Hello,

We make garden machines and sell them through specialist dealers, who install, service and repair what they sell. Many of their customers have sloping gardens with trees, walls and narrow passages, and no time to mow. We want a battery-powered robotic lawn mower for them, about 4,000 a year.

It should look after a lawn of 1,500 m² on its own, inside the boundary wire our dealers already lay, and run for 4 hours on a charge. It has to climb 40% slopes. The owner must be able to set the cutting height anywhere from 30 to 50 mm with a common hand tool, without opening anything.

To get under shrubs and between beds it may be at most 600 mm long, 460 mm wide and 280 mm high. Owners carry it over steps with one hand, often snatching it up, so keep it under 12 kg.

It must dock on our existing station. This has two sprung contacts, 211 mm apart and 76.5 mm above the ground, which meet the two front corners at 33° to straight ahead. The station supplies 29.4 V at up to 5 A.

It lives outdoors all season: IP44, wet grass, sun. It will drive into walls and trees at full speed, catch its front on roots and be set down on stumps. None of that may damage it, and it should notice a collision and turn away.

Safety matters most. It has to satisfy IEC 60335-2-107. There must be a stop control that anyone can find and hit, and the blade must stand still within 2 seconds of it. It must also stop when someone lifts it, from either end.

Our dealers must be able to change the blade, the wheels and the batteries with ordinary hand tools, and get at the electronics without breaking a seal that can't be used again.

Kind regards

---

I start with speed and swath, because they set the rest. At 0.5 m/s a 250 mm blade sweeps 0.5 × 0.25 × 3,600 = 450 m² an hour. Two charges a day give nearly 8 hours, or about 3,600 m² of swath. On a 1,500 m² lawn that covers the ground 2.4 times, which random paths need. A 300 mm blade would be quicker, but with the same 30 mm between its tips and the wheels the mower would be 465 mm wide, which is over the limit. I stay at 250.

**Three points on the ground, two of them driven**

Two driven rear wheels steer by their difference in speed, and one castor carries the nose. Two castors would suit a wider nose, but on rough ground a fourth point lifts a driven wheel. Three always touch.

For the climb I take the full 12 kg: 118 N × sin 21.8° = 44 N, plus about 16 N of rolling drag in grass. On wheels of 110 mm radius that is 60 × 0.11 / 2 = 3.3 N m each. A 42 mm brushless planetary gearmotor gives 4 N m at its rated 45 rpm, and 10 at peak; 0.5 m/s needs 43 rpm.

The wheel could sit straight on the gearbox shaft, but its middle is 54 mm from the gearbox face. With the whole 10.1 kg on one wheel and 91 N of peak traction, √(99² + 91²) = 135 N would put 7.3 N m into the gearbox's own bearings. So each wheel has its own stainless spindle in two 6001 bearings behind a lip seal. The outer bearing takes twice the wheel load, 270 N. A side push of 50 N at the ground adds 50 × 110 / 12 = 460 N, and the sum is a third of its static rating of about 2.3 kN. A parallel key drives the spindle, and two flats and a sintered hexagon hub drive the nylon wheel.

The three battery packs stand ahead of the blade motor to keep the nose down. I estimate the centre of gravity 80 mm ahead of the axle and 130 mm high. On a 40% climb it shifts back 52 mm, so the castor stays loaded and the tyres need a grip of about 0.45, before rolling drag. Backing up the same slope unloads the rear and needs nearly 0.7. The controller should therefore turn the nose uphill.

The castor arm holds its wheel from one side, so grass can't jam in a fork. A root pushes with 200 N at the axle, about 56 mm below the middle of the lower bush. That bends the 11.8 mm stem with 11 N m, or 69 MPa.

**A blade that moves through a wet floor**

One rigid star blade of 2 mm stainless spring steel runs at 3,000 rpm directly on a 70 W motor. Small pivoting knives need less power, but dealers would be changing them all summer.

The motor stands in a sliding cup, 80 mm across, that passes through the tub's floor. A cam ring could lift it 35 mm in half a turn, but at 45 mm radius its slope would be 35/141, or 0.25. Wet plastic may slip at that, so it would need a lock. An M8 screw has a slope of about 0.055 and holds itself. The price is 28 turns from end to end. Locked nuts set the stops at 25 and 60 mm, and an O-ring seals the screw where its 6 mm key socket faces down.

The cup is PBT, because nylon swells in wet grass and would use up the 0.4 to 0.5 mm of sliding play.

**Telling a tree from a hand**

Bumper switches all round would mean many seals and a dead spot between each pair. Instead the whole shell floats on four rubber buffers, 47 N/mm together. At full speed the mower carries ½ × 10.1 × 0.5² = 1.3 J, which the buffers take in 7.3 mm of their 8.5. The rest leaves room for the wheels to push on with only about 50 N, which tyres with good grip can reach. Two magnets in the shell move over two Hall sensors: their sum reports a knock from ahead, their difference one from the side.

If the nose is lifted, the castor drops 6 mm and takes a magnet away from its sensor. That misses someone who lifts the rear, where the handle is, since the castor stays loaded. A stainless strip on the grip therefore senses the hand. Thick gloves may weaken the signal, and a lift beside the grip is left to the tilt sensor on the main board. So each rear wheel also needs a lift switch that trips when the weight comes off it, as at the castor. That takes a few millimetres of sprung travel in the drive units, and how their seals to the tub follow it has to be worked out.

The stop button is a wide bar on top. Its spring pushes back with about 4.4 N at rest and 7.8 N fully down. Two stems guided over 37 mm keep it from wedging when it is hit at one end, and each carries a magnet to its own Hall switch. A broken wire reads as a stop. A relay then cuts the bridges' supply, and the blade brakes through a resistor and then its shorted windings.

A wall and a comb stand between grip and blade, with gaps under 12 mm. More comb teeth hang from the side bumpers. All end 35 mm above the ground so that grass can enter. At the lowest cuts the blade therefore runs up to 10 mm below them, and distance has to protect there: the blade tips stay 77 mm inside the mower's side. That is too little for a child's hand: the lower stop must go up to 30 mm, the lowest cut the brief asks for, and all the teeth must reach 10 mm further down, to 25, though tall grass may then enter less freely. None of the changes I ask for, here and elsewhere, is in the model yet, and it can't be released without them.

**How the pieces are made**

At 4,000 a year, moulds pay for the plastics and stamping tools don't pay for the sheet.
- The shell, bumpers, fins and console are ASA, which stands sun without paint.
- The tub and lid are glass-filled polypropylene, which takes up hardly any water.
- The wheels, handle and bearing housings are glass-filled nylon, for strength. Bearing seats are bored after moulding, since shrinkage won't hold a press fit.
- Sheet metal is laser-cut, and shafts are turned from stainless bar. The moulded walls are mostly about 3 mm, with draft and rounded roots.

The handle takes a snatch of three times the weight, 300 N, which puts 75 N of shear on each of its four screws when the mower hangs from it. At the start of a lift the grip pulls upward behind the tub's rear edge and prises at the screws as well.

**Keeping water out and letting the dealer in**

The packs and two of the three boards sit in one sealed tub; the panel's board lies under the console, behind a foam gasket. A 4.5 mm sponge cord is squeezed to 3 mm under the lid, and it can be used again. No lead passes the lid. The panel's cable ends in an M12 plug on the tub's rear wall, and the charging leads have couplers under the floor. The blade motor's lead has a loop for its travel, and a membrane vent lets the tub breathe.

Cutter, drives and castor go into the tub first, then boards, packs and looms, then lid and handle. The shell is built up on the bench and lowered on after the wheels; the blade goes on last. For service, four buffer screws, two couplers and the M12 plug free the shell. Thirteen screws then open the lid, which is slow for a battery change, but it keeps the packs behind the main seal.

**Check against the brief**

- Size: met, at about 533 × 415 × 252 mm over nose lip, handle and wheel screws, within 600 × 460 × 280.
- Mass: met, at 10.1 kg of the 12 allowed.
- 1,500 m²: met on swath, at 2.4 times the lawn a day; real coverage to be tested.
- 4 hours: just missed. Three packs hold 3 × 2.5 × 25.9 = 194 Wh, and at my estimate of 49 W mean draw that lasts 3.96 h, with nothing kept for ageing. The packs need 3.5 Ah cells of the same size: 3 × 3.5 × 25.9 = 272 Wh lasts 5.5 h, and 4.4 h when aged to 80%, at a higher price and with a longer charge. The draw is still to be measured: at 54 W the aged packs would only just last 4 h.
- 40% slope: torque met, with 3.3 of the rated 4 N m on each wheel; grip on wet grass to be tested, above all in reverse.
- Cutting height: met for the 30 to 50 mm asked, with 25 to 60 mm, or 30 to 60 with the raised stop, with a hexagon key from below. The key passes between the blade's points, so the main switch must be off. That is easily forgotten, so a lift that outlasts a hop on rough ground, or a tilt beyond the slopes it climbs, must lock the relay open until START is pressed with the mower back on its wheels.
- Dock: met for the contacts. Plates of 53 × 16 mm sit 76.5 mm up, 211 mm apart and at 33° to straight ahead. The station's 29.4 V suits seven cells at 4.2 V, less the drop in the charging diode; what that costs in running time must be worked out.
- Boundary wire: two pickup coils in the nose; to be tested with the dealers' wire.
- IP44: to be tested.
- Wall at full speed: buffer travel not shown. The 7.3 of 8.5 mm leaves out the wheels' push and the rubber's tolerance; both must be worked out, and stiffer buffers chosen if they use up the rest. Damage, and how surely a knock is noticed, to be tested. Sideways the shell has only about 4.5 mm, which takes 0.48 J. If a swing into a tree can bring more, which is still to be calculated, that gap must grow.
- Root: met for the castor stem, at 69 MPa against a yield strength of about 200; its arm, weld and boss in the tub to be tested. Stump: to be tested. The blade hub is held upward by its set screw, and would meet the motor after 0.7 mm if that slipped, so the screw's hold against a push of 200 N needs a sum before release.
- Stop control: met, a red button of 70 × 30 mm on top, in a dark console.
- Blade still within 2 s: to be tested; I estimate 1.6 s.
- Stop on lifting from either end: sensor provided at the nose; missed at the rear until the wheels have their lift switches. Both ends to be tested, with gloves too, and for false stops across a 40% slope, where the upper wheel carries little.
- IEC 60335-2-107: to be tested once the changes above are in, with the low blade setting as the first question.
- One-hand carrying: to be tested, for the handle's screws.
- Dealer service with hand tools: met. Four screws free the blade and one a wheel; under the lid, four hold the straps over the packs, and the lid's cord seals again.

design.py (build123d, millimetres) builds the pieces and their assembly, and ends with product, the parts list, where each made piece names the folder of its shop programs. Its other words: bodies: what moves as one, the first standing still; joins: how the copies of a body hold; joints: a tree, each at 0 in the pose drawn; holds_by: the pair that keeps a setting, or hand, or load; lifted: off the floor for this move; stops: copies that meet at the end of a range; couples: gears, screws, belts and cables; rolls: how it runs on the floor; springs: their two ends; cables: drawn only; order: each copy with the way it comes from, and how far; show: about six seconds of the product at work; along: threaded on before the wire is fixed; limbs: a latch, tab or flap that bends as part of its piece; yearly: how many are made in a year; spec: the ratings, loads, sizes and flows of such a product; turn: leaves its place by turning; drives: what moves each axis; tools: tool points with their payload. Part 1 of 4:

FILE: design.py
import math
from copy import deepcopy
from functools import cache

from build123d import *


# Robotic mower. The origin lies on the floor under the rear axle; the nose points to -x and the left side to -y.

# ---- Axes
AXLE_Z = 110  # also the radius over the lugs
BLADE_X, CUT_HEIGHT, CUT_RANGE, BLADE_TURN = -81, 44, (25, 60), 22
STEM_X, TRAIL, CASTOR_R, CASTOR_DROP = -293, 28, 32, 6

# ---- Shell
WALL, DRAFT, PIN_DRAFT = 3, 1.5, 0.6
CORNER_R, ROOT_R, SHUT_OFF = WALL / 2, 0.8, 3.5  # inside corners between walls, and at the roots of ribs and bosses; the lean of steel that shuts on steel
SMALL_PILOT, PILOT = 2.35, 3.15  # mouths of the cored holes for the screws of 2.9 and 3.9
RIM_Z, TAIL_Z, NOSE_X = 62, 135, -386
# Centre line of the hood, nose to tail: x, z, and how far that point has moved in x and z at 100 to the side
HOOD = [(-376, 40, 16, 0), (-368, 76, 16, 0), (-359.5, 112, 15, -0.5), (-352.5, 138, 14, -2), (-342, 156, 12, -3), (-322, 170.5, 8, -3),
        (-295, 182, 4, -2.5), (-255, 197, 2, -2.5), (-205, 213, 1, -3), (-150, 226.5, 0, -3.3), (-95, 236.5, 0, -3.5), (-40, 243, 0, -3.6),
        (15, 244, 0, -3.8), (66, 233, -2, -6), (105, 211, -7, -5.5), (128, 182, -9, -3), (139, 150, -9, -1), (144, 115, -9, 0), (147, 75, -9, 0), (149, 35, -9, 0)]
FLANK_X = (-400, -350, -300, -250, -200, -100, 20, 160)
FLANK = {30: (32, 97, 135, 158, 172, 186, 189, 186), 100: (29, 93, 131, 154, 168, 182, 185, 182), 150: (20, 85, 124, 144, 156, 171, 175, 172),
         200: (0.5, 66, 104, 122, 134, 149, 154, 151), 260: (-28, 38, 76, 93, 105, 120, 125, 122)}  # half widths at each height
CREASE_DEEP, CREASE_WIDE, PANEL_DEEP = 4.5, 2.2, 1
PANEL = [(-320, 225), (-273, 156.5, 4), (-116, 171, 3), (-101, 193, 60), (-66, 219.5, 60), (-50, 260), (-300, 260)]  # shallow field in the flank
SHOULDER = [(-340, 40), (-310, 145.8, 30), (-60, 167.5), (-60, 40)]
FLANK_SLOT = (11, 5, 2.4, -333.5, 101.5)  # in the nose, over each charging plate: length, height, radius, x, z
FLANK_CORE = (118, 88)  # the slot's side core, from and to, measured from the middle
ARCH_X, ARCH_R, ARCH_LIP_R, ARCH_Y = -3, 122, 114.5, 202
# Plan of the bumpers' face: straight beside the wheel, a wide arc along the side, a tight one round the nose
SIDE_X, SIDE_Y, SIDE_R, SIDE_ANGLE, NOSE_R, NOSE_ANGLE = -128, 202, 330, 38, 110, 74
CHEEK_IN = 8  # the shell's skirt lies this far inside that plan, at the rim

# ---- Bumpers, fins, nose pad
BUMPER_Z, BUMPER_WALL, BUMPER_PULL, COMB_Z = 59, 3.4, 30, 35
BUMPER_TOP = [(NOSE_ANGLE, 95, 4), (38, 99, 0), (7.5, 115, 8), (-2.5, 153, 0)]  # angle along the plan, height, radius
BUMPER_NOSE = [(-326, -122), (-331.5, -111), (-349.5, -94.5, 6), (-357.5, -68.5), (-420, -66.5), (-420, -20), (-280, -20), (-280, -110)]  # where it meets shell and pad
RIB_PITCH, RIB_COUNT, RIB_GROOVE, RIB_DEEP, RIB_START = 7.2, 11, 4.2, 1.4, 22
COMB_FIRST, COMB_STEP, COMB_GAPS, COMB_GAP = 25.4, 2.5, 9, 8.4
LIP_OUT, LIP_TOP, LIP_END = 4, 66, 21.5
BUMPER_SCREWS = [(4, 106.9), (17, 98), (32, 82)]  # angle along the plan, height
PLATE_ANGLE, PLATE_SPAN, PLATE_Z, PLATE_H, PLATE_T, PLATE_SUNK, STUD_SEAT = 57, 28, 76.5, 16, 1.5, 1.2, 3.4
LEAD_ANGLE, LEAD_HOLE = 36, 10  # the charging lead's way through the skirt, which its coupler passes
FIN = [(-125.5, 88, 1), (-154.5, 33, 2), (-91, 33, 3), (-115, 88, 1)]
FIN_Y, FIN_SCREWS = 204.3, [(-131.5, 63), (-136, 52)]
PAD_T, PAD_BORDER, PAD_BORDER_W, PAD_PULL, PAD_LIP_R = 3, 4.6, 5, 30, 225
PAD_HALF, PAD_TOP_HALF, PAD_TOP = 67, 50, (-319, 171.5)
PAD_MESH, PAD_FIRST_ROW, PAD_ROWS = (9, 8, 0.6), 36, 28  # diamonds: pitch across, pitch upward, depth
PAD_STUDS, PAD_STUD_D, PAD_BARB_D = [(y, z) for y in (-42, 42) for z in (84, 142)], 4, 5.4
BADGE_X, BADGE_T, BADGE_UNDER, BADGE_RIM = -241, 2.2, -0.05, 3.5
BADGE = [(31, 0), (22, 26), (-23, 29), (-32, 0), (-23, -29), (22, -26)]

# ---- Console: its own frame has z = 0 on top of the surround and x = 0 at its front
CONSOLE_AT, CONSOLE_TILT, CONSOLE_DEEP = (-36, 0, 251.5), 5.5, 28
CONSOLE = [(0, -64, 52), (128, -58, 18), (128, 58, 18), (0, 64, 52)]
SURROUND_W, DECK_Z, CONSOLE_WALL, CONSOLE_FOOT, WELL_IN = 11, -5, 2.5, -26.6, 7
CONSOLE_R = 1.2  # its inside corners
CONSOLE_SCREWS = [(x, side * y) for x, y in ((58, 48), (102, 45.5)) for side in (-1, 1)]
CONSOLE_SEAL, WELL_DRAINS = [(min(x, 123.5), y, r) for x, y, r in CONSOLE], [(117.6, -25), (117.6, 25)]  # rain leaves the well behind the gasket
GUTTER = [(105, -36), (140, -36), (140, 36), (105, 36)]  # rain runs off the deck through the surround's rear
BUTTON = [(21, -35, 20), (51, -35, 6), (51, 35, 6), (21, 35, 20)]
BUTTON_TOP, BUTTON_SKIRT, BUTTON_FLOOR, BUTTON_TRAVEL, BUTTON_WALL = -0.5, -6.5, -13, 5, 2
BUTTON_POST, BUTTON_POST_D = (36, 0), 6.6  # it carries the spring, and the washer that stops the button's rise
BUTTON_STEMS, BUTTON_STEM_END, BUTTON_STEM_D, BUTTON_STEM_PLAY = [(36, -17), (36, 17)], -45, 9, 0.45  # guided over 37, so that a press at one end doesn't wedge
BUTTON_MAGNET_SIZE, BUTTON_MAGNET_Z = (6, 6), -25  # one in each stem, north pole down
STOP_SENSOR_X = 45.3  # a Hall switch beside each magnet has 8 mT at rest, and lets go after 1.5 to 2.4 of the travel
DRAINS, DRAIN_D, DRAIN_END, TUBE_WALL = [(46.5, -29), (46.5, 29)], 5, -33, 1.3  # of the button's pocket
SPRING_D, SPRING_WIRE, SPRING_COILS, SPRING_FREE = 12.8, 0.8, 3, 17
DISPLAY_X, DISPLAY, WINDOW, WINDOW_T = 76, (30, 58, 10), (32, 58, 3), 1
KEYS, KEY_D, SWITCH_H = [(104, y) for y in (-30, -15, 0, 15, 30)], 8, 5
RAIN_PINS = [(71, 38), (81, 38)]
PANEL_Z, PANEL_SCREWS, PANEL_PLUG, PLUG_HOLE = -18.5, [(62, -37), (92, -37), (92, 37)], (86, 0), 25
PANEL_BOARD = [(43, -22, 2), (56, -22, 2), (56, -42, 2), (112, -42, 2), (112, 42, 2), (64, 42, 2), (56, 22, 2), (43, 22, 2)]

# ---- Tub and lid
FLOOR_Z, TROUGH_Z, TROUGH_X, FLANGE_Z, SEAL_Z, TUB_DRAFT = 110, 78.5, -30, 140, 146, 0.7
TUB_SIDE = [(90, 122, 30), (-92, 122, 30), (-130, 150, 32), (-232, 113, 60), (-285, 88, 40), (-318, 42, 32)]
TUB = [*TUB_SIDE, *((x, -y, r) for x, y, r in reversed(TUB_SIDE))]
GROOVE, GROOVE_R, CORD_D, FLANGE_OUT = (-0.7, 4.3), 0.6, 4.5, 6.3  # the sponge cord is squeezed a third
LID_EARS = [(100.5, 35, 0), (52, 132.5, 90), (-60, 132.5, 90), (-158, 151, 110), (-225.5, 126.5, 110), (-309.5, 72, 144)]  # x, y, the way it points
LID_EARS = [*LID_EARS, *((x, -y, -a) for x, y, a in LID_EARS), (-328.5, 0, 180)]
LID = [(-345, 130), (-345, 156), (-262, 163, 12), (-227, 197, 12), (-168, 200, 12), (-152, 214, 10), (-52, 214, 10), (-10, 186, 12), (115, 180.5), (115, 130)]
LID_LEAN, LID_VENT, FLOOR_GROMMETS, GROMMET_HOLE = 18, (60, -60), [(-290, -50), (-290, 50)], 10
SWITCH_AT, SOCKET_AT, GRIP_LEAD_AT = (-48, 115), (48, 115), (76, 104)  # y and z in the tub's rear wall
SWITCH_HOLE, SWITCH_DEEP, SWITCH_TAB, SWITCH_TIP, SOCKET_HOLE, SOCKET_TAIL, ELBOW = 20, 14, 8, 10, 16.2, 9, 24  # main switch; M12 socket and its angled plug
POSTS, POST_D, POST_Z, POST_DIMPLE, COIL = [(-252, -69.5), (-252, 69.5)], 42, 44, 11, (16, 28)
FLOOR_PADS, FLOOR_PAD_D = [(-137, -131), (-137, 131)], 24
COIL_PAD_D, COIL_PAD_T = 38, 8  # squeezed into the post, on top of the coil
STEM_BOSS, STEM_RIB_Z, BUSH_D, BUSH_L = (85, 129), 123, 14, 6
PANEL_CABLE_D, CHARGE_LEAD_D, COUPLER_HALF, CONE_H, PLATE_STUD_L = 5, 2.4, 14, 8, 10
MOUNTS = [(x, side * y, seat, top) for x, y, seat, top in ((-185, 158, 125, 153), (111, 70, 143.5, 194)) for side in (-1, 1)]  # seat of the buffer, end of the boss's hole
BUFFER_D, BUFFER_H, BUFFER_STUD, BUFFER_TAPPED, BUFFER_SEAT, MOUNT_BOSS_D = 15, 15, 10, 4, 3.5, 11.5
SHELL_TRAVEL = 8.5  # the four buffers, 47 N/mm together, take a knock at full speed (1.3 J) in 7.3
WELL_D = BUFFER_D + 2 * SHELL_TRAVEL + 5
SHELL_INSERT, HEIGHT_INSERT, INSERT_L = 5.6, 9.6, 8  # holes for the heat-set inserts M4 and M8
BUMP_MAGNETS, BUMP_MAGNET_SIZE, BUMP_MAGNET_Z = [(-286, -46), (-286, 46)], (15, 5), 164.5
BUMP_SENSORS = [(x + 5, y - math.copysign(5, y)) for x, y in BUMP_MAGNETS]  # 1.5 mT a mm each: their sum tells a knock from ahead, their difference one from the side
PACK, PACK_X, PACK_Z, STRAP_Y, STRAP_W, STRAP_T, STRAP_FOOT_Z, STRAP_REACH = (22, 130, 70), -184, 115, 35, 20, 1.5, 130, 45
PACK_PAD_T, PACK_PAD_GAP = 6, 4
BOARD_T, MAIN_AT, SENSOR_AT = 1.6, (20, 0, 138), (-276, 0, 148)
MAIN_SIDE = [(50, 12, 2), (60, 12, 2), (60, 80, 3), (40, 100, 3), (-60, 100, 3), (-60, 31, 3), (-52, 14, 3)]  # cut away for the leads, and 3 clear of the guide
SENSOR_SIDE = [(36, 47, 3), (-18, 47, 3), (-30, 35, 3)]
MAIN_BOARD, SENSOR_BOARD = ([*side, *((x, -y, r) for x, y, r in reversed(side))] for side in (MAIN_SIDE, SENSOR_SIDE))
MAIN_SCREWS = [(x, side * y) for x, y in ((-55, 50), (-55, 93), (10, 93), (54, 64)) for side in (-1, 1)] + [(38, 0)]  # on the board
SENSOR_SCREWS = [(x, y) for x in (-24, 24) for y in (-29, 29)]  # on the board
MOTOR_PLUGS, PACK_PLUGS = [(24, -89, 180), (24, 89, 0), (-30, 89, 0)], [(-44, y, 90) for y in (-78, -64, -50)]  # x, y, turn on the board
CHARGE_PLUG, SWITCH_PLUG, GRIP_PLUG, PANEL_MAIN_PLUG, SENSOR_MAIN_PLUG = (-38, -36, 0), (-16, -92, 0), (53, 26, 90), (45, -22, 90), (36, 24, 90)
SENSOR_PLUG, COIL_PLUGS = (28, 0, 90), [(28, -19, 0), (28, 19, 0)]
POWER_PLUG_H, SWITCH_PLUG_H, SIGNAL_PLUG_H = 20, 16.5, 8

# ---- Handle
HANDLE_Z, HANDLE_X, HANDLE_Y, GRIP_D, GRIP_HALF, GRIP_PITCH, GRIP_RIBS = (53.5, TROUGH_Z), (58, 147), 150, 24, 95, 13, 14
HANDLE_R = 1.2  # inside corners of its pockets and of the grip's cross
GRIP_CROSS = [(side * x, side * z, r) for side in (1, -1) for x, z, r in ((9, -1.4, 0.5), (9, 1.4, 0.5), (1.6, 1.5, HANDLE_R), (1.2, 9, 0.5), (-1.2, 9, 0.5), (-1.6, 1.5, HANDLE_R))]
HANDLE_SCREWS = [(x, y) for x in (68, 80) for y in (-88, 88)]
GUARD_T, GUARD_FINS, GUARD_PITCH, GUARD_FIN = 3.2, 15, 13.5, (14, 2.8)  # wall and comb between grip and blade, with gaps under 12
ELECTRODE, ELECTRODE_Z, ELECTRODE_SCREW_Y = (9, 187, 1.5), 78.2, 89  # on top of the grip, it senses a hand

# ---- Drive units; distances from the middle of the mower
PAD_Y, GASKET_T, GASKET_GAP, MOTOR_PLATE_T = 122.8, 1.5, 1, 4
RIVET_NUT_D, RIVET_NUT_L = 6, 14.5  # their heads, and pads on the housing, set the gaskets' gap
MOTOR_Y = PAD_Y + GASKET_GAP
HOUSING_Y = MOTOR_Y + MOTOR_PLATE_T + GASKET_GAP
DRIVE_SQUARE, DRIVE_CORNER, DRIVE_BOLTS = 56, 7, [(a * 21, b * 21) for a in (-1, 1) for b in (-1, 1)]
MOTOR_HOLE, MOTOR_MOUTH, DRIVE_PINS, DRIVE_PIN_D = 42.3, 43.4, [(-14, -23), (14, 23)], 3  # the hole pilots the gearbox; the pins place plate and housing
GEARBOX_D, GEARBOX_L, WHEEL_MOTOR_L, GEARBOX_PILOT, GEARBOX_PCD, DRIVE_SHAFT_D, SHAFT_L = 42, 50, 58, 22, 32, 10, 22
MOTOR_LEAD = (0, 10, -GEARBOX_L - WHEEL_MOTOR_L - 2)  # it leaves the end cap along the axis
KEY_W, KEY_L, KEY_Y, KEY_SUNK, KEYWAY_L = 3, 14, 136, 1.8, 15  # key to DIN 6885
SPINDLE_Y, SPINDLE_D, SPINDLE_HEAD, SPINDLE_COLLAR, SPINDLE_FLATS = (128.5, 198), 12, 21, 17, 10
SPINDLE_R, TRACK_D = SPINDLE_D / 2 + 0.005, SPINDLE_D - 0.04  # k6 for the bearings, which slip over the seal's track
BEARING_Y, DRIVE_SEAL_Y, HOUSING_END, HUB_Y, HUB_AF = (150, 162), 173, 180.5, (182, 195), 22  # bearings 6001
SEAT_GRIP = 0.04  # a side, of the bored seats on the bearings' outer rings
CLIP_ROOT = 11.5  # groove to DIN 471, on a shaft of 12

# ---- Wheels; z = 0 in the middle of the tread
WHEEL_Y, WHEEL_HALF, DISC_R, DRUM_R, TREAD_R = 178, 23, 97, 96, 102.5
LUGS, LUG_TURN, LUG_LENGTH = 18, 13, 19
RECESSES, RECESS_TURN, RECESS_R, RECESS_AT, RECESS_CUT, RECESS_DEEP = 5, 100.4, 34, 67, 79, 6
SPIKE_HOLES, SPIKE_R, SPIKE_D = 32, 85, 3.4
WHEEL_SCREW_R, WHEEL_BOSS_Z, TYRE_SEAT_R = 74, 5.5, 0.5  # the last is the radius between a drum and its flange

# ---- Cutting unit; z = 0 under the blade
BLADE_R, BLADE_T, BLADE_TIP, BLADE_NOTCH, BLADE_EDGE, BLADE_BEVEL, BLADE_PCD, BLADE_PILOT = 125, 2, 14, 37, 60, 25, 30, 12
HUB_D, HUB_FLANGE_TOP, HUB_NECK, HUB_TOP, HUB_SET_Z, HUB_SET_THREAD = 42, 10, 15, 19.3, 6, 12
CUP_D, CUP_FLOOR, EAR_Z, CUP_KEY, EAR_BOSS_D = 80, 19, 131, 4, 17
CUP_TOP, EAR_TOP = EAR_Z + 4, EAR_Z + INSERT_L
BLADE_MOTOR, BLADE_MOTOR_PCD, BLADE_MOTOR_PILOT, SHAFT_D, SHAFT_FLAT = (57, 56), 40, 25, 8, 0.5
HEIGHT_X, HEIGHT_PITCH, THIN_NUT = -56, 1.25, 4
O_RING_BORE, O_RING_SEAT, LEAD_IN, LEAD_IN_ANGLE = 10.4, 1.9, 1.2, 18  # the height screw's ring is squeezed a fifth, and enters by a cone
LOW_STOP, HIGH_STOP = EAR_Z + CUT_RANGE[0], EAR_TOP + CUT_RANGE[1]  # two pairs of locked nuts on the height screw; the lower pair also carries it
GUIDE_TOP, GUIDE_BOSS_TOP, SCREW_RING_SEAT = LOW_STOP - 1, LOW_STOP - 2 * THIN_NUT - 0.1, 1.15
RING_R, RING_SCREW_R, RING_T, WIPER_T, WIPER_GAP = 48.5, 52, 1.5, 3, 2

# ---- Castor
CASTOR_HALF, CASTOR_DRUM, CASTOR_SCREW_R, CASTOR_TURN, CASTOR_BEARINGS = 21, 28.5, 24.3, 86, (-17, -3)
ARM_T, ARM_Y, ARM_TOP, ARM_W, ARM_EYE, ARM_HOLE = 4, 24, 78, 28, 18, 10.2
STEM_D, STEM_TOP, STEM_COLLAR, STEM_PILOT, MAGNET_SEAT = 12, 144, 20, 10, 8.1
STEM_R = STEM_D / 2 - 0.1  # drops freely through the bushes when they are pressed in and wet
AXLE_DS, AXLE_CLIP_ROOT = (7.98, 11.5, 16), 7.6  # sliding seat for bearings 608, shoulder, head; groove to DIN 471


# ======== Shapes that many pieces use


def sin(degrees):
    return math.sin(math.radians(degrees))


def cos(degrees):
    return math.cos(math.radians(degrees))


def tan(degrees):
    return math.tan(math.radians(degrees))


def polar(r, degrees):
    return r * cos(degrees), r * sin(degrees)


def oblong(w, h, r=0, x=0, y=0):
    return [(x + a * w / 2, y + b * h / 2, r) for a, b in ((-1, -1), (1, -1), (1, 1), (-1, 1))]


def hexagon(across_flats):
    return [polar(across_flats / 2 / cos(30), 60 * k) for k in range(6)]


def outline_edges(corners, grow=0.0, z=0.0):
    """Lines and arcs through corners (x, y) or (x, y, radius), grown outward by grow."""
    spots = [Vector(c[0], c[1], z) for c in corners]
    way = math.copysign(1, sum(a.cross(b).Z for a, b in zip(spots, spots[1:] + spots[:1])))
    edges, ends = [], []
    for k, corner in enumerate(corners):
        a, b = (spots[k] - spots[k - 1]).normalized(), (spots[(k + 1) % len(spots)] - spots[k]).normalized()
        bend, out = math.atan2(a.cross(b).Z, a.dot(b)), (a + b).normalized().cross(Vector(0, 0, way))
        tip, side = spots[k] + out * (grow / math.cos(bend / 2)), math.copysign(1, bend * way)
        r = max(corner[2] + side * grow, 0.2) if len(corner) > 2 and corner[2] else 0
        reach = r * abs(math.tan(bend / 2))
        ends.append((tip - a * reach, tip - out * (side * r * (1 / math.cos(bend / 2) - 1)), tip + b * reach) if r else (tip,))
    for k, end in enumerate(ends):
        if len(end) == 3:
            edges.append(Edge.make_three_point_arc(*end))
        edges.append(Edge.make_line(end[-1], ends[(k + 1) % len(ends)][0]))
    return edges


def outline(corners, grow=0.0, z=0.0):
    return Wire(outline_edges(corners, grow, z))


def prism(corners, z0, z1, draft=0.0, grow=0.0, at=Plane.XY):
    """The outline from z0 to z1 on the plane at; it narrows toward z1 by the draft."""
    if not draft:
        return Solid.extrude(Face(outline(corners, grow, z0)), (0, 0, z1 - z0)).moved(at.location)
    first, last = outline_edges(corners, grow, z0), outline_edges(corners, grow - abs(z1 - z0) * tan(draft), z1)
    sides = []
    for a, b in zip(first, last):
        if a.geom_type == GeomType.LINE:
            sides.append(Face(Wire.make_polygon([a @ 0, a @ 1, b @ 1, b @ 0])))
        elif min(a.radius, b.radius) < 0.21:
            sides.append(Face.make_surface_from_curves(a, b))
        else:
            sides.append(Face.revolve(Edge.make_line(a @ 0, b @ 0), math.degrees(a.length / a.radius), Axis(a.arc_center, (a % 0).cross(a % 0.5))))
    return Solid(Shell([Face(Wire(first)), *sides, Face(Wire(last))])).fix().moved(at.location)


def across(corners, y0, y1, grow=0.0):
    """A side profile of corners (x, z), from y0 to y1."""
    return prism(corners, -y1, -y0, grow=grow, at=Plane.XZ)


def turned(profile, angle=360):
    """A profile of corners (r, z) or (r, z, radius), revolved about z."""
    return Solid.revolve(Face(outline(profile)).moved(Plane.XZ.location), angle, Axis.Z)


def peg(d, z0, z1, draft=0.0, at=(0, 0)):
    """A round boss or hole, d across at z0, that narrows toward z1 by the draft."""
    return turned([(0, z0), (d / 2, z0), (d / 2 - abs(z1 - z0) * tan(draft), z1), (0, z1)]).moved(Location((at[0], at[1], 0)))


def cored(d, z0, z1, at=(0, 0)):
    """A hole that a core pin forms, d across at its mouth z0."""
    return peg(d, z0, z1, PIN_DRAFT, at)


def drilled(d, deep):
    """A drilled hole from z = 0 down, with the drill's point."""
    return turned([(0, 0), (d / 2, 0), (d / 2, -deep), (0, -deep - d / 2 * tan(31))])


def insert_seat(d, deep):
    """A seat from z = 0 down, with a lead-in."""
    return turned([(0, 0), (d / 2 + 0.3, 0), (d / 2, -1), (d / 2, -deep), (0, -deep)])


def ring(bore, d, z0, z1):
    return turned([(bore / 2, z0), (d / 2, z0), (d / 2, z1), (bore / 2, z1)])


def block(x0, x1, y0, y1, z0, z1):
    return prism([(x0, y0), (x1, y0), (x1, y1), (x0, y1)], z0, z1)


def facing(origin, z_dir, x_dir=None):
    return Plane(origin=origin, x_dir=x_dir, z_dir=z_dir).location


def spun(shape, count, first=0):
    return [shape.rotate(Axis.Z, first + 360 * k / count) for k in range(count)]


def both_sides(shape):
    return [shape, shape.mirror(Plane.XZ)]


def edges_at(shape, z):
    return shape.edges().filter_by(lambda edge: all(abs((edge @ t).Z - z) < 0.001 for t in (0, 0.4, 1)))


def roots_at(shape, z):
    """The edges round all that stands on the largest level face at z."""
    floor = max((face for face in shape.faces() if face.is_planar and len(edges_at(face, z)) == len(face.edges())), key=lambda face: face.area)
    return [edge for wire in floor.inner_wires() for edge in wire.edges()]


def rounded(shape, z, radius):
    """The shape, with its edges at z rounded."""
    return shape.fillet(radius, edges_at(shape, z))


# ======== The skin: shell, bumpers, fins, nose pad


@cache
def hood(depth=0.0):
    """All that lies depth or more under the hood's surface, carried on past the flanks."""
    sections = []
    for y in (-190, -95, 0, 95, 190):
        line = [Vector(x + dx * (y / 100) ** 2, y, z + dz * (y / 100) ** 2) for x, z, dx, dz in HOOD]
        points = []
        for k, (_, _, dx, dz) in enumerate(HOOD):
            along = (line[min(k + 1, len(line) - 1)] - line[max(k - 1, 0)]).normalized()
            inward = Vector(along.Z, 0, -along.X)
            points.append(line[k] + inward * depth * math.hypot(1, inward.dot(Vector(dx, 0, dz)) * y / 5000))
        steps = [0.0]
        for a, b in zip(HOOD, HOOD[1:]):
            steps.append(steps[-1] + math.dist(a[:2], b[:2]))
        feet = [points[-1], Vector(130, y, 20), Vector(-300, y, 20), points[0]]
        sections.append(Wire([Edge.make_spline(points, parameters=steps), *(Edge.make_line(a, b) for a, b in zip(feet, feet[1:]))]))
    return Solid.make_loft(sections)


def on_hood(x, y, z, way, depth=0.0):
    """Where a line through x, y, z along way meets the hood, and the surface's normal there."""
    top = hood(depth).faces().sort_by(lambda f: f.center().Z)[-1]
    return min(top.find_intersection_points(Axis((x, y, z), way)), key=lambda hit: (hit[0] - Vector(x, y, z)).length)


@cache
def flanks(depth=0.0):
    """All that lies depth or more inside the leaning left flank."""
    sections = []
    for z, halves in FLANK.items():
        left, lean = [], 0 if z < 120 else 0.3 if z < 180 else 0.48
        for k, (x, half) in enumerate(zip(FLANK_X, halves)):
            a, b = max(k - 1, 0), min(k + 1, len(halves) - 1)
            slope = (halves[b] - halves[a]) / (FLANK_X[b] - FLANK_X[a])
            left.append(Vector(x, depth * math.hypot(1, slope, lean) - half, z))
        side = Edge.make_spline(left, parameters=[float(x) for x in FLANK_X])
        feet = [left[-1], Vector(FLANK_X[-1], 60, z), Vector(FLANK_X[0], 60, z), left[0]]
        sections.append(Wire([side, *(Edge.make_line(a, b) for a, b in zip(feet, feet[1:]))]))
    return Solid.make_loft(sections)


def half_body(under_hood, inside_flank, radius):
    """The left half of hood and flank, with the edge between them rounded."""
    with BuildPart() as body:
        add(hood(under_hood))
        add(flanks(inside_flank), mode=Mode.INTERSECT)
        add(block(-420, 170, -220, 6, 45, 270), mode=Mode.INTERSECT)
        fillet(max((e for e in body.edges() if e.center().Y < -80), key=lambda e: e.length), radius)
    return body.part


def side_point(angle, out=0.0, z=0.0):
    """A point of the left bumper's plan, where its face looks angle degrees ahead of square; out moves it outward."""
    centre = Vector(SIDE_X, SIDE_R - SIDE_Y, z)
    if angle < 0:
        return centre + Vector(-SIDE_R * math.radians(angle), -SIDE_R - out)
    if angle <= SIDE_ANGLE:
        return centre + side_normal(angle) * (SIDE_R + out)
    return centre + side_normal(SIDE_ANGLE) * (SIDE_R - NOSE_R) + side_normal(angle) * (NOSE_R + out)


def side_normal(angle):
    return Vector(-sin(max(angle, 0)), -cos(max(angle, 0)), 0)


def along_side(section, first=-14, last=84):
    """A section of corners (out, z), carried along the left bumper's plan between two angles."""
    stops = [first, *(a for a in (0, SIDE_ANGLE) if first < a < last), last]
    lengths = []
    for a, b in zip(stops, stops[1:]):
        face = Face(outline(section)).moved(facing(side_point(a), side_normal(a).cross(Vector(0, 0, 1)), side_normal(a)))
        centre = side_point(b, -(SIDE_R if b <= SIDE_ANGLE else NOSE_R))
        lengths.append(Solid.extrude(face, side_point(b) - side_point(a)) if a < 0 else Solid.revolve(face, b - a, Axis(centre, (0, 0, -1))))
    return lengths[0].fuse(*lengths[1:]) if lengths[1:] else lengths[0]


def skirt_out(z, depth=0.0):
    return -CHEEK_IN - depth - (z - RIM_Z) * tan(DRAFT)


def skirt_place(angle, z, depth=0.0):
    """On the left skirt, depth inside its face; z points out of it."""
    return facing(side_point(angle, skirt_out(z, depth), z), side_normal(angle) * cos(DRAFT) + Vector(0, 0, sin(DRAFT)))


def cheek(depth):
    """The bulge under the left shoulder."""
    with BuildPart() as body:
        add(along_side([(skirt_out(20, depth), 20), (skirt_out(180, depth), 180), (-85, 180), (-85, 20)]))
        add(across(SHOULDER, -220, -70, -depth), mode=Mode.INTERSECT)
        fillet([e for e in body.edges() if e.center().Z > 60 and -330 < e.center().X < -70 and e.length > 12 and abs((e @ 0 - e @ 1).X) > 3
                and min((e @ 0.5 - side_point(a / 2, skirt_out((e @ 0.5).Z, depth), (e @ 0.5).Z)).length for a in range(-28, 120)) < 2], CORNER_R if depth else 2.5)
    return body.part


def arch_profile(r, lean=DRAFT):
    """A wheel arch's side view: round above the axle, with legs that spread by the lean."""
    with BuildSketch() as profile:
        with BuildLine():
            top = CenterArc((ARCH_X, AXLE_Z), r, lean, 180 - 2 * lean)
            Polyline(top @ 0, top @ 0 + Vector(100 * tan(lean), -100), top @ 1 + Vector(-100 * tan(lean), -100), top @ 1)
        make_face()
    return profile.face().moved(Plane.XZ.location)


def arch(depth):
    with BuildPart() as body:
        extrude(arch_profile(ARCH_R - depth).moved(Location((0, -60, 0))), 160, dir=(0, -1, 0))
        split(bisect_by=Plane((0, depth - ARCH_Y, RIM_Z), z_dir=(0, cos(0.7), -sin(0.7))))
        fillet([e for e in body.faces().sort_by(Axis.Y)[0].edges() if e.center().Z > 20], CORNER_R if depth else 2.5)
    return body.part


CONSOLE_PLACE = Location(CONSOLE_AT, (0, CONSOLE_TILT, 0))


def console_well(depth):
    """The sunk seat of the console; its walls spread enough to leave the mould upright."""
    floor = -CONSOLE_DEEP - depth
    return rounded(prism(CONSOLE, floor, 12, -CONSOLE_TILT - 1, 0.85 * depth - WELL_IN), floor, CORNER_R + depth).moved(CONSOLE_PLACE)


PAD_FRAME = Plane((0, 0, 0), x_dir=(0, -1, 0), z_dir=(-cos(PAD_PULL), 0, sin(PAD_PULL)))  # z is the pad's way out of its mould
FIN_FRAME = Plane((0, -FIN_Y, 0), x_dir=(1, 0, 0), z_dir=(0, -cos(DRAFT), sin(DRAFT)))  # the left fin's inner face
FIN_GAP = FIN_Y - SIDE_Y - skirt_out(0)  # from there to the skirt


def mirrored(place):
    """The same place on the right side."""
    plane, flip = Plane(place), lambda v: Vector(v.X, -v.Y, v.Z)
    return facing(flip(plane.origin), flip(plane.z_dir), flip(plane.x_dir))


def left_and_right(places):
    return [*places, *map(mirrored, places)]


def pad_stud_place(y, z):
    return facing(on_hood(-360, y, z, (1, 0, 0))[0], PAD_FRAME.z_dir)


def fin_screw_place(x, z):
    """On the skirt's face behind the left fin; z points out of it."""
    return FIN_FRAME.location * Location((x, z, -FIN_GAP))


def shell_holes():
    """What is drilled in the shell: the place where each hole starts (z points out of it), its diameter and its depth."""
    lift = Location((0, 0, 1))
    left = [(skirt_place(a, z) * lift, 3.2, 7) for a, z in BUMPER_SCREWS] + [(fin_screw_place(x, z) * lift, 3.2, 6) for x, z in FIN_SCREWS]
    left.append((skirt_place(LEAD_ANGLE, PLATE_Z) * lift, LEAD_HOLE, 8))
    seat = [(spot, d) for spots, d in ((CONSOLE_SCREWS + WELL_DRAINS, 3.2), ([PANEL_PLUG], PLUG_HOLE), (BUTTON_STEMS, 14), (DRAINS, 9)) for spot in spots]
    return [*left, *((mirrored(place), d, deep) for place, d, deep in left), *((pad_stud_place(y, z) * lift, PAD_STUD_D + 0.1, 7) for y, z in PAD_STUDS),
            *((CONSOLE_PLACE * Location((x, y, 1 - CONSOLE_DEEP)), d, 6) for (x, y), d in seat)]


def flank_slot():
    """The left one, as its side core forms it."""
    return prism(oblong(*FLANK_SLOT), *FLANK_CORE, 1, 0.2, Plane.XZ)


@cache
def shell_skin():
    """The left half of the shell as one solid."""
    with BuildPart() as panel:
        add(across(PANEL, -200, -60))
        add(flanks(PANEL_DEEP), mode=Mode.SUBTRACT)
    with BuildPart() as skin:
        add(half_body(CREASE_DEEP, 0, 0.9))
        add(panel.part, mode=Mode.SUBTRACT)
        add(half_body(0, CREASE_WIDE, 3.5))
        add(cheek(0))
        fillet([e for e in skin.edges(Select.NEW) if e.center().Z > RIM_Z and e.center().X < ARCH_X - ARCH_R], CORNER_R)  # the shoulder's root
        add(arch(0))
        fillet([e for e in skin.edges(Select.NEW) if e.center().Z > RIM_Z and e.center().X < -100 and e.center().Y < -170], ROOT_R)  # the arch's root; the bumper's rim just clears it
        add(console_well(0), mode=Mode.SUBTRACT)
    return skin.part


@cache
def shell_room():
    """The hollow of the shell's left half, less its bosses, and all that lies under its rim."""
    with BuildPart() as bosses:
        for x, y, seat, top in MOUNTS[::2]:
            foot = seat + BUFFER_H
            add(peg(MOUNT_BOSS_D, foot, top + 14, -PIN_DRAFT, (x, y)))
            if seat > FLANGE_Z:  # the tall rear boss leans on the tail
                add(rib((x + 3, y), (x + 32, y), top + 14, foot + 3, 2.5))
            else:  # the short front one has ribs fore and aft, and to the skirt
                add([rib((x - 11, y), (x + 11, y), top + 6, foot + 3, 2), rib((x, y), (x - 5, y - 28), top + 6, foot + 3, 2)])
            add([insert_seat(SHELL_INSERT, INSERT_L).moved(Location((x, y, foot), (180, 0, 0))), cored(SHELL_INSERT - 0.4, foot, top, (x, y))], mode=Mode.SUBTRACT)
        r, high = BUMP_MAGNET_SIZE[0] / 2, BUMP_MAGNET_SIZE[1]
        add(turned([(r + 0.12, 0), (r + 2, 0), (r + 2.5, 28), (r - 0.9, 28), (r - 0.5, high), (r + 0.06, high)]).moved(Location((*BUMP_MAGNETS[0], BUMP_MAGNET_Z))))
    with BuildPart() as room:
        add(half_body(CREASE_DEEP + WALL, WALL + 0.3, 5))
        add(half_body(WALL, CREASE_WIDE + WALL, 5))  # the wall keeps its thickness behind the crease
        add(cheek(WALL))
        add(arch(WALL))
        add(console_well(WALL), mode=Mode.SUBTRACT)
        fillet([e for e in room.edges(Select.NEW) if (e @ 0.5).Y < 0], CORNER_R)
        add(bosses.part, mode=Mode.SUBTRACT)
        fillet(room.edges(Select.NEW), ROOT_R)
        add(across([(-460, -20), (-460, RIM_Z), (-147, RIM_Z), (-143, 46), (220, 46), (220, -20)], -280, 10))  # rim, with a tab for the fin
        extrude(arch_profile(ARCH_LIP_R, SHUT_OFF).moved(Location((0, -280, 0))), 170, dir=(0, 1, 0))
        add(prism([(-280, 30), (10, 30), (10, TAIL_Z), (-160, TAIL_Z), (-280, TAIL_Z + 45)], 30, 220, at=Plane.YZ))
    return room.part


def make_shell():
    with BuildPart() as shell:
        add(shell_skin())
        add([shell_room(), flank_slot()], mode=Mode.SUBTRACT)
        add(block(-500, 300, 0, 50, 0, 300), mode=Mode.SUBTRACT)
        mirror(about=Plane.XZ)
        add([peg(d, 0, -deep).moved(place) for place, d, deep in shell_holes()], mode=Mode.SUBTRACT)
    return shell.part


BUMPER_FRAME = Plane((0, 0, 0), x_dir=(cos(BUMPER_PULL), -sin(BUMPER_PULL), 0), z_dir=side_normal(BUMPER_PULL))  # z is the way out of the mould
BUMPER_FACE = side_point(BUMPER_PULL).dot(BUMPER_FRAME.z_dir)


def seen(angle, z, radius=0):
    """A corner of the left bumper's face, as its mould sees it."""
    return side_point(angle).dot(BUMPER_FRAME.x_dir), z, radius


def through_face(corners, angle, draft=1.0):
    """A cut into the left bumper that is true to size where the face stands at angle."""
    face = side_point(angle).dot(BUMPER_FRAME.z_dir)
    return prism(corners, face + 30, face - 30, draft, 30 * tan(draft), BUMPER_FRAME)


def bumper_profile(depth, draft):
    corners = [seen(NOSE_ANGLE, 10), *(seen(*corner) for corner in BUMPER_TOP), seen(-8, 153), seen(-8, 10)]
    return prism(corners, BUMPER_FACE - 90, BUMPER_FACE + 10, draft, 60 * tan(draft) - depth, BUMPER_FRAME)


@cache
def bumper_skin():
    with BuildPart() as grooves:
        for k in range(RIB_COUNT):
            z = BUMPER_Z + RIB_PITCH * (k + 1.15)
            add(along_side([(1, z - RIB_GROOVE / 2 - 0.4), (1, z + RIB_GROOVE / 2 + 0.4), (-RIB_DEEP, z + RIB_GROOVE / 2 - 0.7), (-RIB_DEEP, z - RIB_GROOVE / 2 + 0.7)], -6, 28))
        (a, za, _), (b, zb, _) = BUMPER_TOP[-2:]
        add(through_face([seen(RIB_START, BUMPER_Z), seen(a, za - 3), seen(b, zb - 4), seen(-7, zb - 4), seen(-7, BUMPER_Z)], 8), mode=Mode.INTERSECT)
    with BuildPart() as pocket:
        add(along_side([(2, 60), (2, 92), (-PLATE_SUNK, 92), (-PLATE_SUNK, 60)], SIDE_ANGLE + 1, 80))
        low, high = PLATE_Z - PLATE_H / 2 - 1.6, PLATE_Z + PLATE_H / 2 + 2.6
        back, front = PLATE_ANGLE - PLATE_SPAN / 2 - 2.4, PLATE_ANGLE + PLATE_SPAN / 2 + 1.3
        add(through_face([seen(a, z, 4) for a, z in ((back, low), (back, high), (front, high), (front, low))], PLATE_ANGLE), mode=Mode.INTERSECT)
    with BuildPart() as lip:
        add(along_side([(-1, BUMPER_Z + 0.6), (LIP_OUT, BUMPER_Z + 1, 1), (LIP_OUT, LIP_TOP - 3, 1.5), (-1, LIP_TOP)], LIP_END - 2, 80))
        add(through_face([seen(LIP_END + 1, 55), seen(LIP_END + 1, 70), seen(LIP_END - 4, 70), seen(LIP_END - 4, 50)], LIP_END, 12), mode=Mode.SUBTRACT)
    with BuildPart() as skin:
        add(along_side([(-2.5, COMB_Z), (-2.5, BUMPER_Z - 1.5), (0, BUMPER_Z), (0, 165), (-40, 165), (-40, COMB_Z - 0.7)]))
        add(lip.part)
        add(bumper_profile(0, 1), mode=Mode.INTERSECT)
        add([grooves.part, pocket.part], mode=Mode.SUBTRACT)
        ahead = [seen(COMB_FIRST + 1.7, COMB_Z - 1), seen(COMB_FIRST + 4.8, BUMPER_Z - 0.7), (seen(NOSE_ANGLE, 0)[0] - 20, BUMPER_Z - 0.7), (seen(NOSE_ANGLE, 0)[0] - 20, 20), seen(COMB_FIRST + 1.7, 20)]
        add(prism(ahead, BUMPER_FACE + 10, BUMPER_FACE - 70, 0.8, 0.2, BUMPER_FRAME), mode=Mode.SUBTRACT)
        for k in range(COMB_GAPS):
            angle = COMB_FIRST - k * COMB_STEP
            add(through_face(oblong(COMB_GAP * cos(BUMPER_PULL - angle), 34, 3, seen(angle, 0)[0] + 2.5 * sin(angle - BUMPER_PULL), BUMPER_Z - 19.5), angle, 1.5), mode=Mode.SUBTRACT)
    return skin.part


@cache
def bumper_room():
    """All that lies behind the left bumper: its hollow, the shell, the arch and the fin."""
    with BuildPart() as room:
        add(along_side([(-5.5, 0), (-5.5, COMB_Z), (-6.9, BUMPER_Z - 2.5), (-BUMPER_WALL, BUMPER_Z + 2), (-BUMPER_WALL, 170), (-60, 170), (-60, 0)]))
        add(bumper_profile(2.6, 1), mode=Mode.INTERSECT)
        add(along_side([(skirt_out(0, -0.3), 0), (skirt_out(180, -0.3), 180), (-80, 180), (-80, 0)], -20, 41))
        add([prism(BUMPER_NOSE, 0, 180), hood(-0.3) & block(-400, -340, -91, -60, 45, 105)])
        extrude(arch_profile(ARCH_R + 0.3).moved(Location((0, -240, 0))), 140, dir=(0, 1, 0))
        add(across([(FIN[0][0], FIN[0][1]), (FIN[1][0] - 5.3, FIN[1][1] - 10), (-100, FIN[1][1] - 10), (-100, FIN[0][1])], -240, -100, 0.4))
        add([bumper_boss(angle, z) for angle, z in BUMPER_SCREWS], mode=Mode.SUBTRACT)
        add(peg(17.5, -1, -STUD_SEAT, 40).moved(PLATE_PLACE), mode=Mode.SUBTRACT)  # flat seat for the plate's washer
    return room.part


def bumper_boss(angle, z):
    """It stands along the pull, and is wide enough for a hole square to the skirt."""
    middle = BUMPER_FRAME.to_local_coords((skirt_place(angle, z) * Location((0, 0, 2.5))).position)
    with BuildPart() as boss:
        add(prism(oblong(6.6 + 7 * abs(sin(angle - BUMPER_PULL)), 5.6, 2.4, middle.X, z), middle.Z + 8, middle.Z - 8, 1, 0.15, BUMPER_FRAME))
        split(bisect_by=Plane(skirt_place(angle, z)))
    return boss.part


PLATE_PLACE = facing(side_point(PLATE_ANGLE, -PLATE_SUNK, PLATE_Z), side_normal(PLATE_ANGLE), Vector(0, 0, 1).cross(side_normal(PLATE_ANGLE)))


def bumper_holes():
    """What is drilled in the left bumper: the place where each hole starts (z points out of it), its diameter and its depth."""
    stud = [(PLATE_PLACE * Location((0, 0, 1)), d, deep) for d, deep in ((4.5, 5), (6, 2))]  # through for the plate's stud, and opened out for its flange
    return [*stud, *((skirt_place(angle, z) * Location((0, 0, 0), (180, 0, 0)), 2.2, 6.8) for angle, z in BUMPER_SCREWS)]


@cache
def make_left_bumper():
    with BuildPart() as bumper:
        add(bumper_skin())
        add(bumper_room(), mode=Mode.SUBTRACT)
        add([drilled(d, deep).moved(place) for place, d, deep in bumper_holes()], mode=Mode.SUBTRACT)
    return bumper.part


def make_right_bumper():
    with BuildPart() as bumper:
        add(make_left_bumper())
        mirror(about=Plane.XZ, mode=Mode.REPLACE)
    return bumper.part


PLATE_R = NOSE_R - PLATE_SUNK  # inside


def make_charging_plate():
    with BuildPart() as plate:
        with Locations((0, 0, -PLATE_R)):
            add(ring(2 * PLATE_R, 2 * (PLATE_R + PLATE_T), -PLATE_H, PLATE_H).rotate(Axis.X, 90))
        add(prism(oblong(2 * (PLATE_R + PLATE_T / 2) * sin(PLATE_SPAN / 2), PLATE_H, 2), -10, 10), mode=Mode.INTERSECT)
    return plate.part


def make_left_fin():
    with BuildPart() as fin:
        add([prism(FIN, 0, WALL / 2, 1), prism(FIN, WALL / 2, WALL, 28, -WALL / 2 * tan(1))])
        (x0, z0, _), (x1, z1, _) = FIN[:2]
        slant = (x0 - x1) / (z0 - z1)
        edge = [(x1 + slant * (z - z1) + inside, z) for inside, z in ((0.8, z1 + 2), (3.6, z1 + 2), (3.6, z1 + 22), (0.8, z1 + 22))]
        add(prism(edge, 0, -8, 2))  # return flange, toward the comb
        for spot in FIN_SCREWS:
            add(peg(6.4, 0, -FIN_GAP, 1, spot))
            add(cored(SMALL_PILOT, -FIN_GAP, 0, spot), mode=Mode.SUBTRACT)
    return fin.part


def make_right_fin():
    with BuildPart() as fin:
        add(make_left_fin())
        mirror(about=Plane.YZ, mode=Mode.REPLACE)
    return fin.part


def pad_profile(depth, draft):
    low, waist, top = (Vector(x, 0, z).dot(PAD_FRAME.y_dir) for x, z in ((-376, 40), (-358, 112), PAD_TOP))
    corners = [(-PAD_HALF, low), (PAD_HALF, low), (PAD_HALF, waist, 150), (PAD_TOP_HALF, top, 12), (-PAD_TOP_HALF, top, 12), (-PAD_HALF, waist, 150)]
    return prism(corners, 320, 400, draft, 40 * tan(draft) - depth, PAD_FRAME)


def pad_diamonds():
    """The dimples of the pad's mesh, in staggered rows up the nose."""
    wide, high, deep = PAD_MESH
    centre = hood(-PAD_T).faces().sort_by(lambda f: f.center().Z)[-1].intersect(Plane.XZ).edges()[0]
    centre = centre if (centre @ 0).X < 0 else centre.reversed()
    dimple, dimples = prism([(-0.42 * wide, 0), (0, -0.42 * high), (0.42 * wide, 0), (0, 0.42 * high)], 0.4, -deep, 40, 0.2), []
    for row in range(PAD_ROWS):
        s = (PAD_FIRST_ROW + row * high / 2) / centre.length
        middle, up = centre @ s, centre % s
        half = PAD_HALF - PAD_BORDER_W - wide / 2 - 1 - (PAD_HALF - PAD_TOP_HALF + 3) * min(max(row - 8, 0) / (PAD_ROWS - 9), 1) ** 1.15
        for k in range(9):
            y = (k + row % 2 / 2) * wide
            if y <= half:
                spot, normal = on_hood(middle.X, -y, middle.Z, up.cross(Vector(0, 1, 0)), -PAD_T)
                place = facing(spot, normal, normal.cross(up))
                dimples += [dimple.moved(side) for side in (left_and_right([place]) if y else [place])]
    return dimples


@cache
def pad_skin():
    with BuildPart() as field:
        add(pad_profile(PAD_BORDER_W, -3))
        add(hood(-PAD_T), mode=Mode.SUBTRACT)
    with BuildPart() as lip:
        section = [(150, 50), (PAD_LIP_R + 1, 50), (PAD_LIP_R, LIP_TOP - 3, 1.5), (PAD_LIP_R - 22, LIP_TOP + 4), (150, LIP_TOP + 4)]
        add(turned(section, 60).rotate(Axis.Z, 150).moved(Location((PAD_LIP_R + NOSE_X, 0, 0))))
        add(pad_profile(-0.2, 2), mode=Mode.INTERSECT)
    with BuildPart() as skin:
        add(hood(-PAD_BORDER))
        add(pad_profile(0, 2), mode=Mode.INTERSECT)
        add(field.part, mode=Mode.SUBTRACT)
        add(lip.part)
    return skin.part


@cache
def pad_room():
    stud = turned([(0, 2), (PAD_STUD_D / 2, 2), (PAD_STUD_D / 2, -3.6), (PAD_BARB_D / 2, -3.7), (1.4, -7.5), (0, -7.5)])
    with BuildPart() as room:
        add(hood(0))
        add(block(-480, -250, -150, 150, -40, BUMPER_Z + 0.5))
        add([stud.moved(pad_stud_place(y, z)) for y, z in PAD_STUDS], mode=Mode.SUBTRACT)
    return room.part


def make_nose_pad():
    with BuildPart() as pad:
        add(pad_skin())
        add(pad_room(), mode=Mode.SUBTRACT)
        split(bisect_by=Plane.XZ)
        add([dimple for dimple in pad_diamonds() if dimple.center().Y < 1], mode=Mode.SUBTRACT, clean=False)
    return pad.part.fuse(pad.part.mirror(Plane.XZ), glue=True)


@cache
def badge_frame():
    spot, normal = on_hood(BADGE_X, 0, 200, (0, 0, 1))
    return Plane(spot, x_dir=Vector(0, 1, 0).cross(normal), z_dir=normal)


def badge_skin():
    shield = [(x, y, 3) for x, y in BADGE]
    with BuildPart() as skin:
        add(prism(shield, -4, 4, 10, 0.5, badge_frame()))
        add(hood(-BADGE_T), mode=Mode.INTERSECT)
        add(prism(shield, 4, -4, 10, -BADGE_RIM, badge_frame()), mode=Mode.SUBTRACT)
    return skin.part


def make_badge():
    with BuildPart() as badge:
        add(badge_skin())
        add(hood(BADGE_UNDER), mode=Mode.SUBTRACT)
    return badge.part


# ======== Console


def console_deck(depth):
    """The sunk deck and its gutter, depth deeper."""
    return prism(CONSOLE, 0, DECK_Z - depth, 25, 1.1 * depth - SURROUND_W).fuse(prism(GUTTER, 0, DECK_Z - depth, 25, 1.1 * depth))


def button_pocket(depth):
    return rounded(prism(BUTTON, DECK_Z + 1, BUTTON_FLOOR - depth, 1, 0.8 + depth), BUTTON_FLOOR - depth, CONSOLE_R + depth / 5)


def console_skin():
    with BuildPart() as skin:
        add(prism(CONSOLE, CONSOLE_FOOT, 0, 2))
        fillet(skin.edges().group_by(Axis.Z)[-1], 2.2)
        add([rounded(console_deck(0), DECK_Z, CONSOLE_R), button_pocket(0)], mode=Mode.SUBTRACT)
    return skin.part


@cache
def console_room(depth):
    """The hollow under the console, depth inside its skin."""
    with BuildPart() as room:
        add(prism(CONSOLE, CONSOLE_FOOT - 5, -depth, 2, 5 * tan(2) - depth))
        fillet(room.edges().group_by(Axis.Z)[-1], 3.6 - depth)
        add([console_deck(depth), button_pocket(depth)], mode=Mode.SUBTRACT)
    return room.part

def console_hollows():
    """The moat under the surround and the room under the deck; the wall between them stands on the gasket."""
    with BuildPart() as moat:
        add(prism(CONSOLE, CONSOLE_FOOT, -CONSOLE_WALL, 2, -CONSOLE_WALL))
        add([prism(CONSOLE, CONSOLE_FOOT, 0, -PIN_DRAFT, -WELL_IN - 1.5), prism(GUTTER, 0, UNDER_DECK, 25, 1.1 * CONSOLE_WALL)], mode=Mode.SUBTRACT)
        fillet([e for e in moat.edges() if min((e @ 0).Z, (e @ 1).Z) > UNDER_DECK - 0.01], CONSOLE_R)
    with BuildPart() as rear:  # here the wall stands further in, ahead of the well's drains
        add(prism(CONSOLE, CONSOLE_FOOT, UNDER_DECK, 2, -CONSOLE_WALL))
        add(prism(CONSOLE_SEAL, CONSOLE_FOOT, 0, -PIN_DRAFT, -WELL_IN - 1.5), mode=Mode.SUBTRACT)
        fillet(edges_at(rear.part, UNDER_DECK), CONSOLE_R)
    with BuildPart() as room:
        add(prism(CONSOLE_SEAL, CONSOLE_FOOT, UNDER_DECK, PIN_DRAFT, -WELL_IN - 3.1))
        add([prism(oblong(5.6, 11, 2.7, x, y + math.copysign(2.7, y)), CONSOLE_FOOT - 1, DECK_Z, -PIN_DRAFT, 0.05) for x, y in CONSOLE_SCREWS], mode=Mode.SUBTRACT)  # bosses, joined to the wall
        fillet([e for e in room.edges(Select.NEW) if abs((e @ 0).Z - (e @ 1).Z) > 10], 1)
        add([button_pocket(CONSOLE_WALL), *(peg(5.8, PANEL_Z, UNDER_DECK + 0.5, -0.7, spot) for spot in PANEL_SCREWS + RAIN_PINS)], mode=Mode.SUBTRACT)
        add([peg(bore + 2 * TUBE_WALL, low, UNDER_BUTTON + 0.5, -PIN_DRAFT, spot) for spot, bore, low, _ in TUBES], mode=Mode.SUBTRACT)
        fillet([*edges_at(room.part, UNDER_DECK), *roots_at(room.part, UNDER_BUTTON)], ROOT_R)
    return [moat.part.fuse(rear.part), room.part]


def under_console():
    """The hood round the console's well, in the console's frame."""
    return hood(-0.15).moved(CONSOLE_PLACE.inverse()).cut(prism(CONSOLE, -CONSOLE_DEEP - 2, 5, grow=-4.5))


UNDER_DECK, UNDER_BUTTON, BUTTON_UNDER = DECK_Z - CONSOLE_WALL, BUTTON_FLOOR - CONSOLE_WALL, BUTTON_TOP - BUTTON_WALL
COLLAR_Z = BUTTON_UNDER - BUTTON_TRAVEL  # the button comes down on its collars, clear of what lies in the pocket
# Tubes from the button's pocket through the console and its seat: place, bore at the lower end, that end, the upper end
TUBES = [*((spot, BUTTON_STEM_D + BUTTON_STEM_PLAY, BUTTON_STEM_END, COLLAR_Z) for spot in BUTTON_STEMS), *((spot, DRAIN_D, DRAIN_END, BUTTON_FLOOR) for spot in DRAINS)]


def make_console():
    with BuildPart() as console:
        add(console_skin())
        add([*console_hollows(), under_console()], mode=Mode.SUBTRACT)
        add([peg(5.6, -CONSOLE_DEEP, CONSOLE_FOOT, -PIN_DRAFT, spot) for spot in CONSOLE_SCREWS])
        add([peg(13.2, BUTTON_FLOOR, COLLAR_Z, 1, spot) for spot in BUTTON_STEMS])
        fillet(roots_at(console.part, BUTTON_FLOOR), ROOT_R)
        add(peg(10.8, BUTTON_FLOOR, COLLAR_Z, 1, BUTTON_POST))  # the spring lies close round its foot
        add([peg(bore + 2 * TUBE_WALL, low, UNDER_BUTTON + 0.5, -PIN_DRAFT, spot) for spot, bore, low, _ in TUBES])
        add(prism(oblong(*WINDOW, DISPLAY_X), DECK_Z - WINDOW_T, DECK_Z + 1, grow=0.15), mode=Mode.SUBTRACT)
        add(prism(oblong(*WINDOW, DISPLAY_X), UNDER_DECK - 0.1, DECK_Z, grow=-2.5), mode=Mode.SUBTRACT)
        add([cored(SMALL_PILOT, -CONSOLE_DEEP, UNDER_DECK, spot) for spot in CONSOLE_SCREWS], mode=Mode.SUBTRACT)
        add([cored(SMALL_PILOT, PANEL_Z, UNDER_DECK, spot) for spot in PANEL_SCREWS], mode=Mode.SUBTRACT)
        add([cored(3.4, PANEL_Z, DECK_Z + 1, spot) for spot in RAIN_PINS], mode=Mode.SUBTRACT)
        add([peg(KEY_D + 1.2, UNDER_DECK, DECK_Z + 1, 0, spot) for spot in KEYS], mode=Mode.SUBTRACT)
        add(cored(BUTTON_POST_D + 0.9, COLLAR_Z, UNDER_BUTTON, BUTTON_POST), mode=Mode.SUBTRACT)
        add([peg(bore, low, high, -PIN_DRAFT, spot) for spot, bore, low, high in TUBES], mode=Mode.SUBTRACT)
    return console.part


def make_stop_button():
    d, magnet_top = BUTTON_MAGNET_SIZE[0], BUTTON_MAGNET_Z + BUTTON_MAGNET_SIZE[1]
    with BuildPart() as hollow:
        add(prism(BUTTON, BUTTON_SKIRT, BUTTON_UNDER, 1, -BUTTON_WALL))
        fillet(hollow.edges().group_by(Axis.Z)[-1], 1.5)
    with BuildPart() as button:
        add(prism(BUTTON, BUTTON_SKIRT, BUTTON_TOP, 1))
        fillet(button.edges().group_by(Axis.Z)[-1], 3.2)
        add(hollow.part, mode=Mode.SUBTRACT)
        add(peg(BUTTON_POST_D, UNDER_BUTTON, BUTTON_UNDER, -PIN_DRAFT, BUTTON_POST))
        add(cored(SMALL_PILOT, UNDER_BUTTON, BUTTON_UNDER, BUTTON_POST), mode=Mode.SUBTRACT)
        for spot in BUTTON_STEMS:  # the magnet is pushed up to the step in the bore
            add(peg(BUTTON_STEM_D, BUTTON_STEM_END, BUTTON_UNDER, -PIN_DRAFT, spot))
            add([cored(d + 0.6, BUTTON_STEM_END, magnet_top, spot), cored(d - 0.5, magnet_top, BUTTON_UNDER, spot)], mode=Mode.SUBTRACT)
    return button.part


def make_button_spring():
    with BuildPart() as spring:
        add(ring(SPRING_D - 2 * SPRING_WIRE, SPRING_D, 0, BUTTON_UNDER - BUTTON_FLOOR))
    return spring.part


def make_window():
    with BuildPart() as window:
        with BuildSketch():
            RectangleRounded(*WINDOW)
        extrude(amount=WINDOW_T)
    return window.part


def make_keypad():
    """A rubber mat, bonded under the deck round its rim, whose frame stands on the panel board; each key has a plunger over its switch."""
    frame = oblong(16, 75, 3, KEYS[0][0])
    with BuildPart() as keypad:
        add(prism(frame, UNDER_DECK, PANEL_Z, 1))
        add(prism(frame, PANEL_Z, UNDER_DECK - 0.8, 1, -2), mode=Mode.SUBTRACT)
        for spot in KEYS:
            add(peg(KEY_D, UNDER_DECK, DECK_Z + 1.5, 3, spot))
            add(peg(4, UNDER_DECK - 0.5, PANEL_Z + SWITCH_H + 0.4, 3, spot))
    return keypad.part


def make_console_gasket():
    with BuildPart() as gasket:
        add(prism(CONSOLE_SEAL, 0, 2, grow=-WELL_IN - 1))
        add([peg(bore + 2 * TUBE_WALL, 0, 2, 0, spot) for spot, bore, *_ in TUBES], mode=Mode.SUBTRACT)  # it hugs the tubes
        add([peg(PLUG_HOLE + 5, 0, 2, 0, PANEL_PLUG), *(peg(6, 0, 2, 0, spot) for spot in CONSOLE_SCREWS)], mode=Mode.SUBTRACT)
    return gasket.part


# ======== Tub, lid, handle, battery straps


def tub_body(depth):
    """Floor and trough, depth inside their skin."""
    side = [(-400, 170), (-400, FLOOR_Z), (TROUGH_X, FLOOR_Z, 4), (TROUGH_X + 0.6, TROUGH_Z, 12), (140, TROUGH_Z), (140, 170)]
    top = SEAL_Z + 4 if depth else FLANGE_Z
    with BuildPart() as body:
        add(prism(TUB, top, 60, TUB_DRAFT, (top - FLANGE_Z) * tan(TUB_DRAFT) - depth))
        add(across(side, -200, 200, -depth), mode=Mode.INTERSECT)
        fillet(body.edges(Select.NEW), CORNER_R + WALL - depth)
    return body.part


def post(depth):
    return turned([(0, POST_Z + depth), (POST_D / 2 - 1.2 - depth, POST_Z + depth, 13 - depth), (POST_D / 2 - depth, FLOOR_Z + WALL + depth), (0, FLOOR_Z + WALL + depth)])


def tower(floor, top):
    """A board's support, and the room that cores it from below."""
    foot = 3 + (top - floor) * tan(2.5)
    return turned([(0, floor + 1), (foot, floor + 1), (3, top), (0, top)]), peg(2 * foot - 4.6, floor, top - 13, 2.5)


def towers():
    main = [(MAIN_AT[0] + x, y, FLOOR_Z if MAIN_AT[0] + x < TROUGH_X else TROUGH_Z, MAIN_AT[2]) for x, y in MAIN_SCREWS]
    return main + [(SENSOR_AT[0] + x, y, FLOOR_Z, SENSOR_AT[2]) for x, y in SENSOR_SCREWS]


def lid_ear(x, y, angle, z0, z1, draft):
    return prism([(-10, -4.5), (4.6, -4.5, 4.4), (4.6, 4.5, 4.4), (-10, 4.5)], z0, z1, draft).moved(Location((x, y, 0), (0, 0, angle)))


def rib(a, b, z0, z1, thick=2.2):
    """An upright rib from a to b in plan, that thins from z0 toward z1."""
    a, b = Vector(*a), Vector(*b)
    return prism(oblong((b - a).length, thick), z0, z1, 0.55).moved(facing((a + b) / 2, (0, 0, 1), b - a))
